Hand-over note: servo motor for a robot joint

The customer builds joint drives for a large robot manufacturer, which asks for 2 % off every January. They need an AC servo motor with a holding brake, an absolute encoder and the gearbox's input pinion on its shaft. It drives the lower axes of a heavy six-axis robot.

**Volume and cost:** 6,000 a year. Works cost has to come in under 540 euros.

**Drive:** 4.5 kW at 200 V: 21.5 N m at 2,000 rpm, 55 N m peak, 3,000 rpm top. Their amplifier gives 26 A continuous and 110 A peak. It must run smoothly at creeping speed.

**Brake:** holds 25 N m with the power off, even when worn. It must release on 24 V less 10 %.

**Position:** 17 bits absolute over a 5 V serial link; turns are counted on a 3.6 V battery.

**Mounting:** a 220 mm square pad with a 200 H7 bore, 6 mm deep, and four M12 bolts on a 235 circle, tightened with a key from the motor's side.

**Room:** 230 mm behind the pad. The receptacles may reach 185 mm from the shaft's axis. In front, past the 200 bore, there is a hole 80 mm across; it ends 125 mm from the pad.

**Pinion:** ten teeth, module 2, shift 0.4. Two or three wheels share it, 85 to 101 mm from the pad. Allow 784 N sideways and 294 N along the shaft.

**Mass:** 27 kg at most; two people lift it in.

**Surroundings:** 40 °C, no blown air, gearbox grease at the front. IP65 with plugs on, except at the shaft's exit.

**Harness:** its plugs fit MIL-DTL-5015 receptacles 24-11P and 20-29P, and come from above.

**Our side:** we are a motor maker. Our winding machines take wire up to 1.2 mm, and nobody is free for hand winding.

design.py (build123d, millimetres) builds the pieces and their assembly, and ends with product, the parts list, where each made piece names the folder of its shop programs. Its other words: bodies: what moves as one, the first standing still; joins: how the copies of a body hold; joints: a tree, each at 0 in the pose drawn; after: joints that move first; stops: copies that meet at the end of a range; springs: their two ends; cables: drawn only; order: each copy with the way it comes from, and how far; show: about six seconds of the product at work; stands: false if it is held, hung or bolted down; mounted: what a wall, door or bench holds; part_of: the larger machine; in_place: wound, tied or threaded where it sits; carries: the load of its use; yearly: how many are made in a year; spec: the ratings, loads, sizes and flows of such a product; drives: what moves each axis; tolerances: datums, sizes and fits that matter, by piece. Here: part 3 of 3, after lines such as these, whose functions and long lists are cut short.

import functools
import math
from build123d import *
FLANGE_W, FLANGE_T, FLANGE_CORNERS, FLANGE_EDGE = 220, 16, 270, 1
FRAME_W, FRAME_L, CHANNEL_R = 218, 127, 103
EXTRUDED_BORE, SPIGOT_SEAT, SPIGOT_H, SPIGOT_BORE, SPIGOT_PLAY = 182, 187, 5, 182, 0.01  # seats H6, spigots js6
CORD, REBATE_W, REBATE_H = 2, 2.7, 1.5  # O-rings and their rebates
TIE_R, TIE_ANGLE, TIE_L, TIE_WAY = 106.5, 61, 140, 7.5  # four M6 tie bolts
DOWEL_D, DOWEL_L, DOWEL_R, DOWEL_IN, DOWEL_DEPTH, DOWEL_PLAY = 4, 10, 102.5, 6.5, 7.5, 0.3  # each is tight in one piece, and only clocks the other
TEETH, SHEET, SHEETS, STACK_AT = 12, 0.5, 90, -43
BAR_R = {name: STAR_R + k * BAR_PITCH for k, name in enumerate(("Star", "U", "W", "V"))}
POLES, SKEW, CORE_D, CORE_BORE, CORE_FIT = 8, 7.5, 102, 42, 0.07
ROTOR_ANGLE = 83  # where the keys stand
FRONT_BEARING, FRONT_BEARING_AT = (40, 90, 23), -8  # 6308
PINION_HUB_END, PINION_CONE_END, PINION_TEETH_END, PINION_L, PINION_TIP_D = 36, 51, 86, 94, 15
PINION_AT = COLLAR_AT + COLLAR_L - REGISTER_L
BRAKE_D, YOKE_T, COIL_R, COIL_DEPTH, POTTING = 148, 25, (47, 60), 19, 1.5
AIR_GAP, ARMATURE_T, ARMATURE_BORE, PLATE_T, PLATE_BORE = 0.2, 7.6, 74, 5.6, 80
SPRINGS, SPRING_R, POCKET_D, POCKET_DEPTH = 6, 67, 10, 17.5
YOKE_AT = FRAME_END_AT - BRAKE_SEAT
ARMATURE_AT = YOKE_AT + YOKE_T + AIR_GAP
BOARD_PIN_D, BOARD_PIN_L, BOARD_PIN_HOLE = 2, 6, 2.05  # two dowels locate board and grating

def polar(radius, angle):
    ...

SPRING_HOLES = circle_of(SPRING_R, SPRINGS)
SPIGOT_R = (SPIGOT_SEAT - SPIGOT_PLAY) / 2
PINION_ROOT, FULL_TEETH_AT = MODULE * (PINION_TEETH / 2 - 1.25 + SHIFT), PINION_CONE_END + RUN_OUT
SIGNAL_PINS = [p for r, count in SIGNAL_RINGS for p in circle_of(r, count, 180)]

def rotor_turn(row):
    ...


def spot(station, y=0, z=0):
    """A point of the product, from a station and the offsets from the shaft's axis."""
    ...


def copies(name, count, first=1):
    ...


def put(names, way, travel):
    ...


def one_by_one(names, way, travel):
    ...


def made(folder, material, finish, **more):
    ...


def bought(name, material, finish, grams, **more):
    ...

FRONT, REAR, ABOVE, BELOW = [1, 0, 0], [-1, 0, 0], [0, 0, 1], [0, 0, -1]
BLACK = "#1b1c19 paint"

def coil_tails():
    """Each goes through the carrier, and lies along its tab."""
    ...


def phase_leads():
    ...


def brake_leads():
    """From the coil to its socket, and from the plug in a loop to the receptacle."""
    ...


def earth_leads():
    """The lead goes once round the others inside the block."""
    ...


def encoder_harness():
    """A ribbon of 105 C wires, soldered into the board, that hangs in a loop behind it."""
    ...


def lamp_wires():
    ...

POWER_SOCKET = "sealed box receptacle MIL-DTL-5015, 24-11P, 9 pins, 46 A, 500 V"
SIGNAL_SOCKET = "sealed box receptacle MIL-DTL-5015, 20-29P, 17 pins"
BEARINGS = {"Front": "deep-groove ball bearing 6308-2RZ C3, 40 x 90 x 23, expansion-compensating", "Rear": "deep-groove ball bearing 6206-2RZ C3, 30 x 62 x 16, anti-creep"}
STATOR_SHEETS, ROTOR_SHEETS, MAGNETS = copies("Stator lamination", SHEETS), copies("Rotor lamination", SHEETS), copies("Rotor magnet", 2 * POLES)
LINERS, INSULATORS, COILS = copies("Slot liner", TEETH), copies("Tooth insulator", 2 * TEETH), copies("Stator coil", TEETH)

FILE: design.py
BARS = [f"{name} bar-1" for name in BAR_R]
REAR_INSULATORS = [INSULATORS[TEETH + (TEETH // 2 - 1 - k) % TEETH] for k in range(TEETH)]  # in the order of the coils

product = {
    "name": "AC servo motor 4.5 kW with brake, absolute encoder and input pinion",
    "yearly": 6000,
    "part_of": "six-axis industrial robot",
    "stands": False,
    "mounted": ["Front flange-1"],
    "pieces": {
        "Front flange": made("front_flange", "aluminium A380", BLACK),
        "Frame": made("frame", "aluminium 6063-T6", BLACK),
        "Rear bracket": made("rear_bracket", "aluminium A380", BLACK),
        "Encoder cover": made("encoder_cover", "aluminium A380", BLACK),
        "Connector block": made("connector_block", "aluminium A380", BLACK),
        "Cover gasket": made("cover_gasket", "rubber NBR", "black rubber"),
        "Block gasket": made("block_gasket", "rubber NBR", "black rubber"),
        "Stator lamination": made("stator_lamination", "electrical steel M400-50A", "grey steel"),
        "Slot liner": made("slot_liner", "PET", "#efe8d2 plastic"),  # polyester film faced with aramid paper, class F
        "Tooth insulator": made("tooth_insulator", "PPS-GF40", "#e4dcc4 plastic"),
        "Bar carrier": made("bar_carrier", "PPS-GF40", "#e4dcc4 plastic"),
        **{f"{name} bar": made(f"{name.lower()}_bar", "copper", "copper") for name in BAR_R},
        "Shaft": made("shaft", "steel C45", "bright steel"),
        "Rotor lamination": made("rotor_lamination", "electrical steel M400-50A", "grey steel"),
        "Balance ring": made("balance_ring", "stainless steel 304", "stainless steel"),
        "Collar": made("collar", "steel C45", "polished steel"),
        "Pinion": made("pinion", "case-hardening steel 16MnCr5", "#8b8a7c steel"),
        "Brake yoke": made("brake_yoke", "mild steel S235", "zinc steel"),
        "Brake spring": made("brake_spring", "spring steel", "blackened steel"),
        "Armature": made("armature", "mild steel S235", "blackened steel"),
        "Brake disc": made("brake_disc", "stainless steel 430", "stainless steel"),
        "Brake plate": made("brake_plate", "mild steel S235", "blackened steel"),
        "Brake spacer": made("brake_spacer", "stainless steel 303", "stainless steel"),
        "Brake hub": made("brake_hub", "sintered steel", "grey steel"),
        "Torque plate": made("torque_plate", "stainless spring steel 301", "stainless steel"),
        "Encoder body": made("encoder_body", "aluminium 6061-T6", "aluminium"),
        "Encoder spindle": made("encoder_spindle", "stainless steel 303", "stainless steel"),
        "Encoder board": made("encoder_board", "FR4", "green"),
        # Wire, roving and resin are bought; the maker winds and pours them, and each winding is drawn as one solid
        "Stator coil": bought("winding of enamelled copper wire 1.0 mm, class F, 110 turns", "copper", "copper", 131),
        "Stator resin": bought("mineral-filled epoxy potting resin, class F, 1 W/mK", "epoxy resin", "black plastic", 600),
        "Rotor band": bought("aramid roving in epoxy, wound 0.4 thick", "aramid fibre", "#c9a227 plastic", 9, flexible=True),
        "Brake coil": bought("taped winding of self-bonding enamelled copper wire 0.475 mm, 780 turns, 24 V 23 W", "copper", "copper", 420),
        "Brake potting": bought("epoxy potting resin", "epoxy resin", "black plastic", 8),
        "Rotor magnet": bought("neodymium arc magnet N42UH, 36.5 x 22.5 x 5", "neodymium magnet", "nickel", 25),
        "Lead sleeve": bought("braided glass sleeving, silicone coated, 4 x 0.45 x 9", "silicone", "white silicone", 0.1),
        "Brake socket": bought("keyed miniature socket 8 mm, 2 pins, 3 A, 125 C", "PA6-GF30", "white plastic", 0.6),
        "Brake plug": bought("keyed miniature angled plug 8 mm, 2 pins, 3 A, 125 C", "PA6-GF30", "white plastic", 0.7),
        "Brake lining": bought("asbestos-free friction lining 118 x 88 x 2, ground within 0.01, friction 0.26 to 0.36 from 0 to 150 C", "friction lining", "#5a4632 plastic", 19),
        "Front bearing inner ring": bought(BEARINGS["Front"], "bearing steel 100Cr6", "bright steel", 190),
        "Front bearing outer ring": bought(BEARINGS["Front"], "bearing steel 100Cr6", "bright steel", 445),
        "Rear bearing inner ring": bought(BEARINGS["Rear"], "bearing steel 100Cr6", "bright steel", 60),
        "Rear bearing outer ring": bought(BEARINGS["Rear"], "bearing steel 100Cr6", "bright steel", 140),
        "Encoder bearing inner ring": {"bought": "BEARING 6801"},
        "Encoder bearing outer ring": {"bought": "BEARING 6801"},
        "Oil seal": bought("rotary shaft seal 40 x 62 x 7, type A, fkm", "rubber FKM", "black rubber", 27),
        "Frame O-ring": {"bought": f"ORING {SPIGOT_SEAT}x{CORD}", "material": "rubber NBR"},
        "Wave washer": bought("wave spring washer for bearing 6206, 61.6 x 52.3 x 0.7, 4.5 free, 120 N at 2.8", "spring steel", "bright steel", 4.6, flexible=True),
        "Front circlip": bought("shaft circlip DIN 471 40 x 1.75, groove 37.5 x 1.85", "spring steel", "blackened spring steel", 6, flexible=True),
        "Hub circlip": bought("shaft circlip DIN 471 35 x 1.5, groove 33 x 1.6", "spring steel", "blackened spring steel", 4, flexible=True),
        "Bore circlip": bought("bore circlip DIN 472 90 x 3, groove 93.5 x 3.15", "spring steel", "blackened spring steel", 38, flexible=True),
        "Collar key": bought("parallel key DIN6885 AB 10 x 8 x 16, steel C45", "steel C45", "bright steel", 9.4),
        "Hub key": bought("parallel key DIN6885 A 10 x 8 x 16, steel C45", "steel C45", "bright steel", 9),
        "Dowel": {"bought": f"ISO2338 {DOWEL_D}x{DOWEL_L}"},
        "Board dowel": {"bought": f"ISO2338 {BOARD_PIN_D}x{BOARD_PIN_L}"},
        "Tie bolt": {"bought": f"ISO4762 M6x{TIE_L}", "finish": "blackened steel"},
        "Cover screw": {"bought": "ISO4762 M4x12", "finish": "blackened steel"},
        "Pinion screw": {"bought": "ISO4762 M6x20", "finish": "#6d6c63 steel"},  # class 12.9 at 15 N m: the flange slips at 200 N m
        "Brake screw": {"bought": "ISO10642 M6x55"},  # 7 N m
        "Torque plate screw": {"bought": "ISO4762 M3x6"},
        "Encoder screw": {"bought": "ISO7045 M2.5x5"},
        "Encoder bolt": {"bought": "ISO4762 M5x45"},  # 4 N m
        "Earth screw": {"bought": "ISO7045 M4x8"},
        "Block screw": {"bought": "ISO4762 M3x45", "finish": "#77776f steel"},
        "Signal screw": {"bought": "ISO7045 M3x10", "finish": "#8a8a62 steel"},
        "Code disc": bought("glass code disc 44 x 14.3 x 1, chrome tracks, 17 bit absolute", "glass", "clear", 3.4),
        "Grating": bought("glass index grating 7 x 7 x 0.5", "glass", "clear", 0.1),
        "Counter magnet": bought("ring magnet 20 x 14 x 3, magnetised across, neodymium N35SH", "neodymium magnet", "nickel", 3.6),
        "Encoder LED": bought("point-source lamp diode 3 mm, flat window, red, 20 mA", "epoxy package", "clear", 0.1),
        "Collimator lens": bought("singlet lens 6 mm, plano-convex, f 10 mm, glass", "glass", "clear glass", 0.14),
        "Photodiode array": bought("photodiode array with amplifiers, 5 V, 7 x 7, field 3.5 x 3.5", "epoxy package", "black plastic", 0.3),
        "Backup capacitor": bought("double-layer capacitor 0.33 F 5.5 V, 105 C", "steel can", "#20408a plastic", 3),
        "Earth lug": bought("bare ring terminal DIN 46234, 2.5 to 6 mm2, M4", "copper, tinned", "tin", 1.4),
        "Earth washer": bought("spring lock washer M4, DIN 127 B, 4.1 x 7.6 x 0.9", "zinc steel", "zinc steel", 0.2),
        "Power gasket": bought("flange gasket for receptacle size 24", "rubber NBR", "black rubber", 1.4),
        "Signal gasket": bought("flange gasket for receptacle size 20", "rubber NBR", "black rubber", 1.1),
        "Power receptacle": bought(POWER_SOCKET, "aluminium, plated", "#4a4842 steel", 35),
        "Power insert": bought(POWER_SOCKET, "bakelite", "black plastic", 14),
        "Phase pin": bought(POWER_SOCKET, "copper, silver plated", "silver", 3.4),
        "Brake and earth pin": bought(POWER_SOCKET, "copper, silver plated", "silver", 1.5),
        "Signal receptacle": bought(SIGNAL_SOCKET, "aluminium, plated", "#6b6a48 paint", 24),
        "Signal insert": bought(SIGNAL_SOCKET, "bakelite", "#3a3826 plastic", 8),
        "Signal pin": bought(SIGNAL_SOCKET, "copper, silver plated", "silver", 0.6),
    },
    "bodies": {
        "housing": ["Front flange-1"],
        # the brake disc turns with the rotor, and floats 0.1 along its hub when the brake opens
        "rotor": ["Shaft-1", *ROTOR_SHEETS, *MAGNETS, "Rotor band-1", *copies("Balance ring", 2), "Front bearing inner ring-1", "Rear bearing inner ring-1", "Front circlip-1",
                  "Collar key-1", "Collar-1", "Pinion-1", *copies("Pinion screw", 4), "Hub key-1", "Brake hub-1",
                  "Hub circlip-1", "Brake disc-1", *copies("Brake lining", 2),
                  "Encoder spindle-1", *copies("Encoder bearing inner ring", 2), "Code disc-1", "Counter magnet-1", "Encoder bolt-1"],
        "armature": ["Armature-1"],
    },
    "joins": [
        # the laminations of each stack are also interlocked in the die, and go in as one pack
        *[[sheet, "Frame-1", "press"] for sheet in STATOR_SHEETS],
        *[[sheet, "Shaft-1", "press"] for sheet in ROTOR_SHEETS + copies("Balance ring", 2)],
        # the potting resin bonds liners, insulators, coils and carrier; liners and magnets hold on the whole stack, of which one sheet is named
        *[[liner, STATOR_SHEETS[SHEETS // 2], "glue"] for liner in LINERS],
        *[[cap, STATOR_SHEETS[0], "glue"] for cap in INSULATORS[:TEETH]],
        *[[cap, STATOR_SHEETS[-1], "glue"] for cap in REAR_INSULATORS],
        *[[coil, cap, "glue"] for coil, cap in zip(COILS + COILS, INSULATORS[:TEETH] + REAR_INSULATORS)],
        *[["Bar carrier-1", cap, "glue"] for cap in REAR_INSULATORS],
        *[[bar, "Bar carrier-1", "glue"] for bar in BARS],
        *[["Stator resin-1", part, "glue"] for part in ("Frame-1", "Bar carrier-1", *COILS)],
        *[[magnet, ROTOR_SHEETS[k // POLES * SHEETS // 2 + SHEETS // 4], "glue"] for k, magnet in enumerate(MAGNETS)],
        *[["Rotor band-1", magnet, "glue"] for magnet in MAGNETS],
        # the oil seal and the dowels are drawn at their nominal sizes; as sold, they are larger by their grip
        ["Front bearing inner ring-1", "Shaft-1", "press"], ["Rear bearing inner ring-1", "Shaft-1", "press"], ["Oil seal-1", "Front flange-1", "press"],
        ["Front bearing outer ring-1", "Front flange-1", "press"], ["Collar-1", "Shaft-1", "press"],
        ["Dowel-1", "Front flange-1", "press"], ["Dowel-2", "Frame-1", "press"], *[[pin, "Encoder body-1", "press"] for pin in copies("Board dowel", 2)],
        ["Brake coil-1", "Brake yoke-1", "glue"], ["Brake potting-1", "Brake yoke-1", "glue"], ["Lead sleeve-1", "Brake yoke-1", "glue"], ["Brake socket-1", "Brake yoke-1", "glue"],
        *[[lining, "Brake disc-1", "glue"] for lining in copies("Brake lining", 2)],
        *[[race, "Encoder body-1", "glue"] for race in copies("Encoder bearing outer ring", 2)],
        *[[race, "Encoder spindle-1", "glue"] for race in copies("Encoder bearing inner ring", 2)],
        ["Encoder spindle-1", "Shaft-1", "press"],  # a taper that its bolt draws tight
        ["Code disc-1", "Encoder spindle-1", "glue"], ["Counter magnet-1", "Encoder spindle-1", "glue"], ["Encoder LED-1", "Encoder body-1", "glue"],
        ["Collimator lens-1", "Encoder body-1", "glue"],
        ["Grating-1", "Photodiode array-1", "glue"], *[[part, "Encoder board-1", "solder"] for part in ("Photodiode array-1", "Backup capacitor-1")],
        ["Brake plug-1", "Brake socket-1", "press"],  # held by its friction lock
        # medium-strength thread locker; the other screws get it too
        ["Encoder bolt-1", "Shaft-1", "glue"], *[[screw, "Collar-1", "glue"] for screw in copies("Pinion screw", 4)],
        *[[screw, "Rear bracket-1", "glue"] for screw in copies("Brake screw", 3)],
    ],
    "joints": [
        {"name": "shaft", "type": "hinge", "on": "housing", "moves": "rotor", "at": spot(FRONT_BEARING_AT - FRONT_BEARING[2] / 2), "axis": FRONT, "after": {"brake": AIR_GAP}},
        {"name": "brake", "type": "slide", "on": "housing", "moves": "armature", "at": spot(ARMATURE_AT), "axis": REAR, "range": [0, AIR_GAP]},
    ],
    "stops": [{"joint": "brake", "at": 0, "between": ["Armature-1", "Brake lining-1"]}, {"joint": "brake", "at": AIR_GAP, "between": ["Armature-1", "Brake yoke-1"]}],
    "springs": [{"copy": name, "from": ["housing", spot(YOKE_AT + YOKE_T - POCKET_DEPTH, *p)], "to": ["armature", spot(ARMATURE_AT, *p)]}
                for name, p in zip(copies("Brake spring", SPRINGS), SPRING_HOLES)],
    "drives": [
        {"joint": "shaft", "by": ["Stator coil-1", "Rotor magnet-1"], "rated": 21.5, "peak": 55, "speed": 18000, "brake": True},
    ],
    # Supply, all from the robot's cabinet through the two receptacles:
    #   200 V three-phase from the servo drive, 23.5 A rated and 100 A peak: phase pins, 3.5 mm2 leads, U, V and W bars, 12 coils, star bar
    #   earth: two bridged pins, 3.5 mm2 lead, lug and screw on the bare frame, on which brackets and block bear metal to metal
    #   24 V 0.95 A from the drive's brake output, with its varistor: two brake pins, 0.5 mm2 leads, plug and socket, brake coil
    #   5 V 0.1 A and a 3.6 V battery: signal pins, harness, encoder board, which feeds the LED; the RS-485 pair returns the same way
    #   the cabinet holds the fuses and the overload trip; its stop circuit cuts the phases and the 24 V, and the springs close the brake
    # Tongs braze the tails and leads to the bars' tabs before potting. The leads are soldered into the pins' cups; their slack lets a receptacle be lifted 35 mm, and the cover 100
    "cables": [*coil_tails(), *phase_leads(), *brake_leads(), *earth_leads(), *encoder_harness(), *lamp_wires()],
    "order": [
        # The motor is built upright on its rear bracket
        put("Rear bracket-1", FRONT, 10),
        put("Wave washer-1", FRONT, 30),
        {"group": "magnet", "steps": [put("Brake yoke-1", FRONT, 10), put("Brake coil-1", FRONT, 25), put("Lead sleeve-1", ABOVE, 20), put("Brake socket-1", ABOVE, 10),
                                      {"put": ["Brake potting-1"], "in_place": "poured"}]},
        put("@magnet", FRONT, 20),
        put(copies("Brake spring", SPRINGS), FRONT, 25),
        put(copies("Brake spacer", 3), FRONT, 10),
        put("Armature-1", FRONT, 20),
        {"group": "disc", "steps": [put("Brake disc-1", FRONT, 10), put("Brake lining-1", REAR, 10), put("Brake lining-2", FRONT, 10)]},

        put("@disc", FRONT, 20),  # on a toothed mandrel in the bearing seat, which centres it until the springs clamp it
        put("Brake plate-1", FRONT, 10),
        put(copies("Brake screw", 3), FRONT, 60),  # gap, torque and release are tested now
        put("Frame O-ring-2", FRONT, 60),
        {"group": "stator", "steps": [
            put("Frame-1", REAR, 10),
            {"group": "winding", "steps": [
                *one_by_one(STATOR_SHEETS, REAR, 5),
                put(LINERS, REAR, 55),
                put(INSULATORS[:TEETH], FRONT, 10), put(INSULATORS[TEETH:], REAR, 10),
                {"put": COILS, "in_place": "wound"},
                put("Bar carrier-1", REAR, 10), put(BARS, REAR, 10)]},
            put("@winding", REAR, 120),
            {"put": ["Stator resin-1"], "in_place": "poured"},  # then the frame's seats and joint faces are turned to size
            put("Dowel-2", REAR, 20)]},
        put("@stator", FRONT, 60),  # with its leads drawn out through the window
        # All that is tight on the shaft goes on at the press, with the shaft's other end on the anvil
        {"group": "rotor", "steps": [
            put("Shaft-1", REAR, 10),
            *one_by_one(["Balance ring-1", *ROTOR_SHEETS], REAR, 130),
            *[put(magnet, [0, *polar(1, rotor_turn(k // POLES) + k * 360 / POLES)], 15) for k, magnet in enumerate(MAGNETS)],
            put("Balance ring-2", REAR, 90),
            {"put": ["Rotor band-1"], "in_place": "wound"},
            put("Hub key-1", [0, *polar(1, ROTOR_ANGLE)], 20), put("Brake hub-1", REAR, 70), put("Hub circlip-1", REAR, 50),  # the rotor is balanced now
            put(["Rear bearing inner ring-1", "Rear bearing outer ring-1"], REAR, 30),
            {"group": "flange", "steps": [
                put("Front flange-1", REAR, 10),
                put("Dowel-1", REAR, 20),
                put(["Front bearing outer ring-1", "Front bearing inner ring-1"], REAR, 40),
                put("Bore circlip-1", REAR, 20),
                put("Frame O-ring-1", REAR, 30)]},
            put("@flange", FRONT, 70),  # a sleeve through the seal's bore presses on the inner ring
            put("Front circlip-1", FRONT, 40),
            put("Oil seal-1", FRONT, 35),
            put("Collar key-1", [0, *polar(1, ROTOR_ANGLE)], 20), put("Collar-1", FRONT, 30)]},  # at 240 C, held against its shoulder until it grips
        put("@rotor", FRONT, 160),  # on guide rods: the rear bearing enters first, and the shaft is turned until the hub's teeth drop into the disc
        put(copies("Tie bolt", 4), REAR, 145),
        {"group": "encoder", "steps": [
            put("Encoder body-1", REAR, 10),
            put(["Encoder bearing outer ring-1", "Encoder bearing inner ring-1"], FRONT, 10),
            put(["Encoder bearing outer ring-2", "Encoder bearing inner ring-2"], REAR, 20),
            put("Encoder LED-1", FRONT, 20), put("Collimator lens-1", REAR, 15), put(copies("Board dowel", 2), REAR, 10),
            put("Encoder spindle-1", REAR, 40),
            put("Code disc-1", REAR, 10),  # a camera centres its tracks within 0.005 while the spindle turns; then the glue is cured
            put("Counter magnet-1", REAR, 10),
            put("Torque plate-1", FRONT, 20), put(copies("Encoder screw", 2), FRONT, 20),
            {"group": "board", "steps": [put("Encoder board-1", REAR, 10), put("Photodiode array-1", FRONT, 10),
                                         put("Grating-1", FRONT, 10),  # set by camera from the dowels' holes
                                         put("Backup capacitor-1", REAR, 10)]},  # and the harness is soldered in
            put("@board", REAR, 15), put(copies("Encoder screw", 3, 3), REAR, 15)]},  # it is run against a master, and stores the error that is left
        put("@encoder", REAR, 25),
        put("Encoder bolt-1", REAR, 55),
        put(copies("Torque plate screw", 2), REAR, 40),
        put("Cover gasket-1", REAR, 40),
        put("Encoder cover-1", REAR, 45),  # with the harness drawn out through its upper hole
        put(copies("Cover screw", 4), REAR, 50),
        put("Signal gasket-1", ABOVE, 10),
        put(["Signal receptacle-1", "Signal insert-1", *copies("Signal pin", len(SIGNAL_PINS))], ABOVE, 20),
        put(copies("Signal screw", 4), ABOVE, 30),
        put("Brake plug-1", ABOVE, 40),
        put("Earth lug-1", ABOVE, 15), put("Earth washer-1", ABOVE, 15), put("Earth screw-1", ABOVE, 20),
        put("Block gasket-1", ABOVE, 15), put("Connector block-1", ABOVE, 20), put("Power gasket-1", ABOVE, 10),
        put(["Power receptacle-1", "Power insert-1", *copies("Phase pin", 3), *copies("Brake and earth pin", 6)], ABOVE, 20),
        put(copies("Block screw", 4), ABOVE, 70),
        put("Pinion-1", FRONT, 20), put(copies("Pinion screw", 4), FRONT, 30),
    ],
    "show": [
        {"move": {"brake": AIR_GAP}, "seconds": 0.3},
        {"move": {"shaft": 720}, "seconds": 2.2},
        {"move": {"shaft": 630}, "seconds": 0.7},
        {"move": {"shaft": 540}, "seconds": 0.7},
        {"move": {"shaft": 0}, "seconds": 1.8},
        {"move": {"brake": 0}, "seconds": 0.3},
    ],
    "tolerances": {
        "Frame": {"features": [{"at": [SPIGOT_SEAT / 2, 0, z], "size": "H6"} for z in (SPIGOT_H / 2, FRAME_L - SPIGOT_H / 2)]},
        "Front flange": {"features": [{"at": [SPIGOT_R, 0, -FLANGE_T - SPIGOT_H / 2], "size": "js6"}]},
        "Rear bracket": {"features": [{"at": [SPIGOT_R, 0, SPIGOT_H / 2], "size": "js6"}]},
    },
    "carries": [{"on": ["Pinion-1"], "newtons": 784}, {"on": ["Pinion-1"], "newtons": 294, "way": REAR}],
    "spec": {
        "grams": 24000,
        "volts": 200, "watts": 4500,
        "ip": 65,  # with both plugs on, and apart from the shaft's exit
        "mates": [["Front flange-1", "PCD 235"]],
        "loads": [{"joint": "shaft", "newton_metres": 55}, {"on": "Pinion-1", "newtons": 784, "way": BELOW, "at": spot(PINION_AT + (FULL_TEETH_AT + PINION_TEETH_END) / 2)}],
    },
}
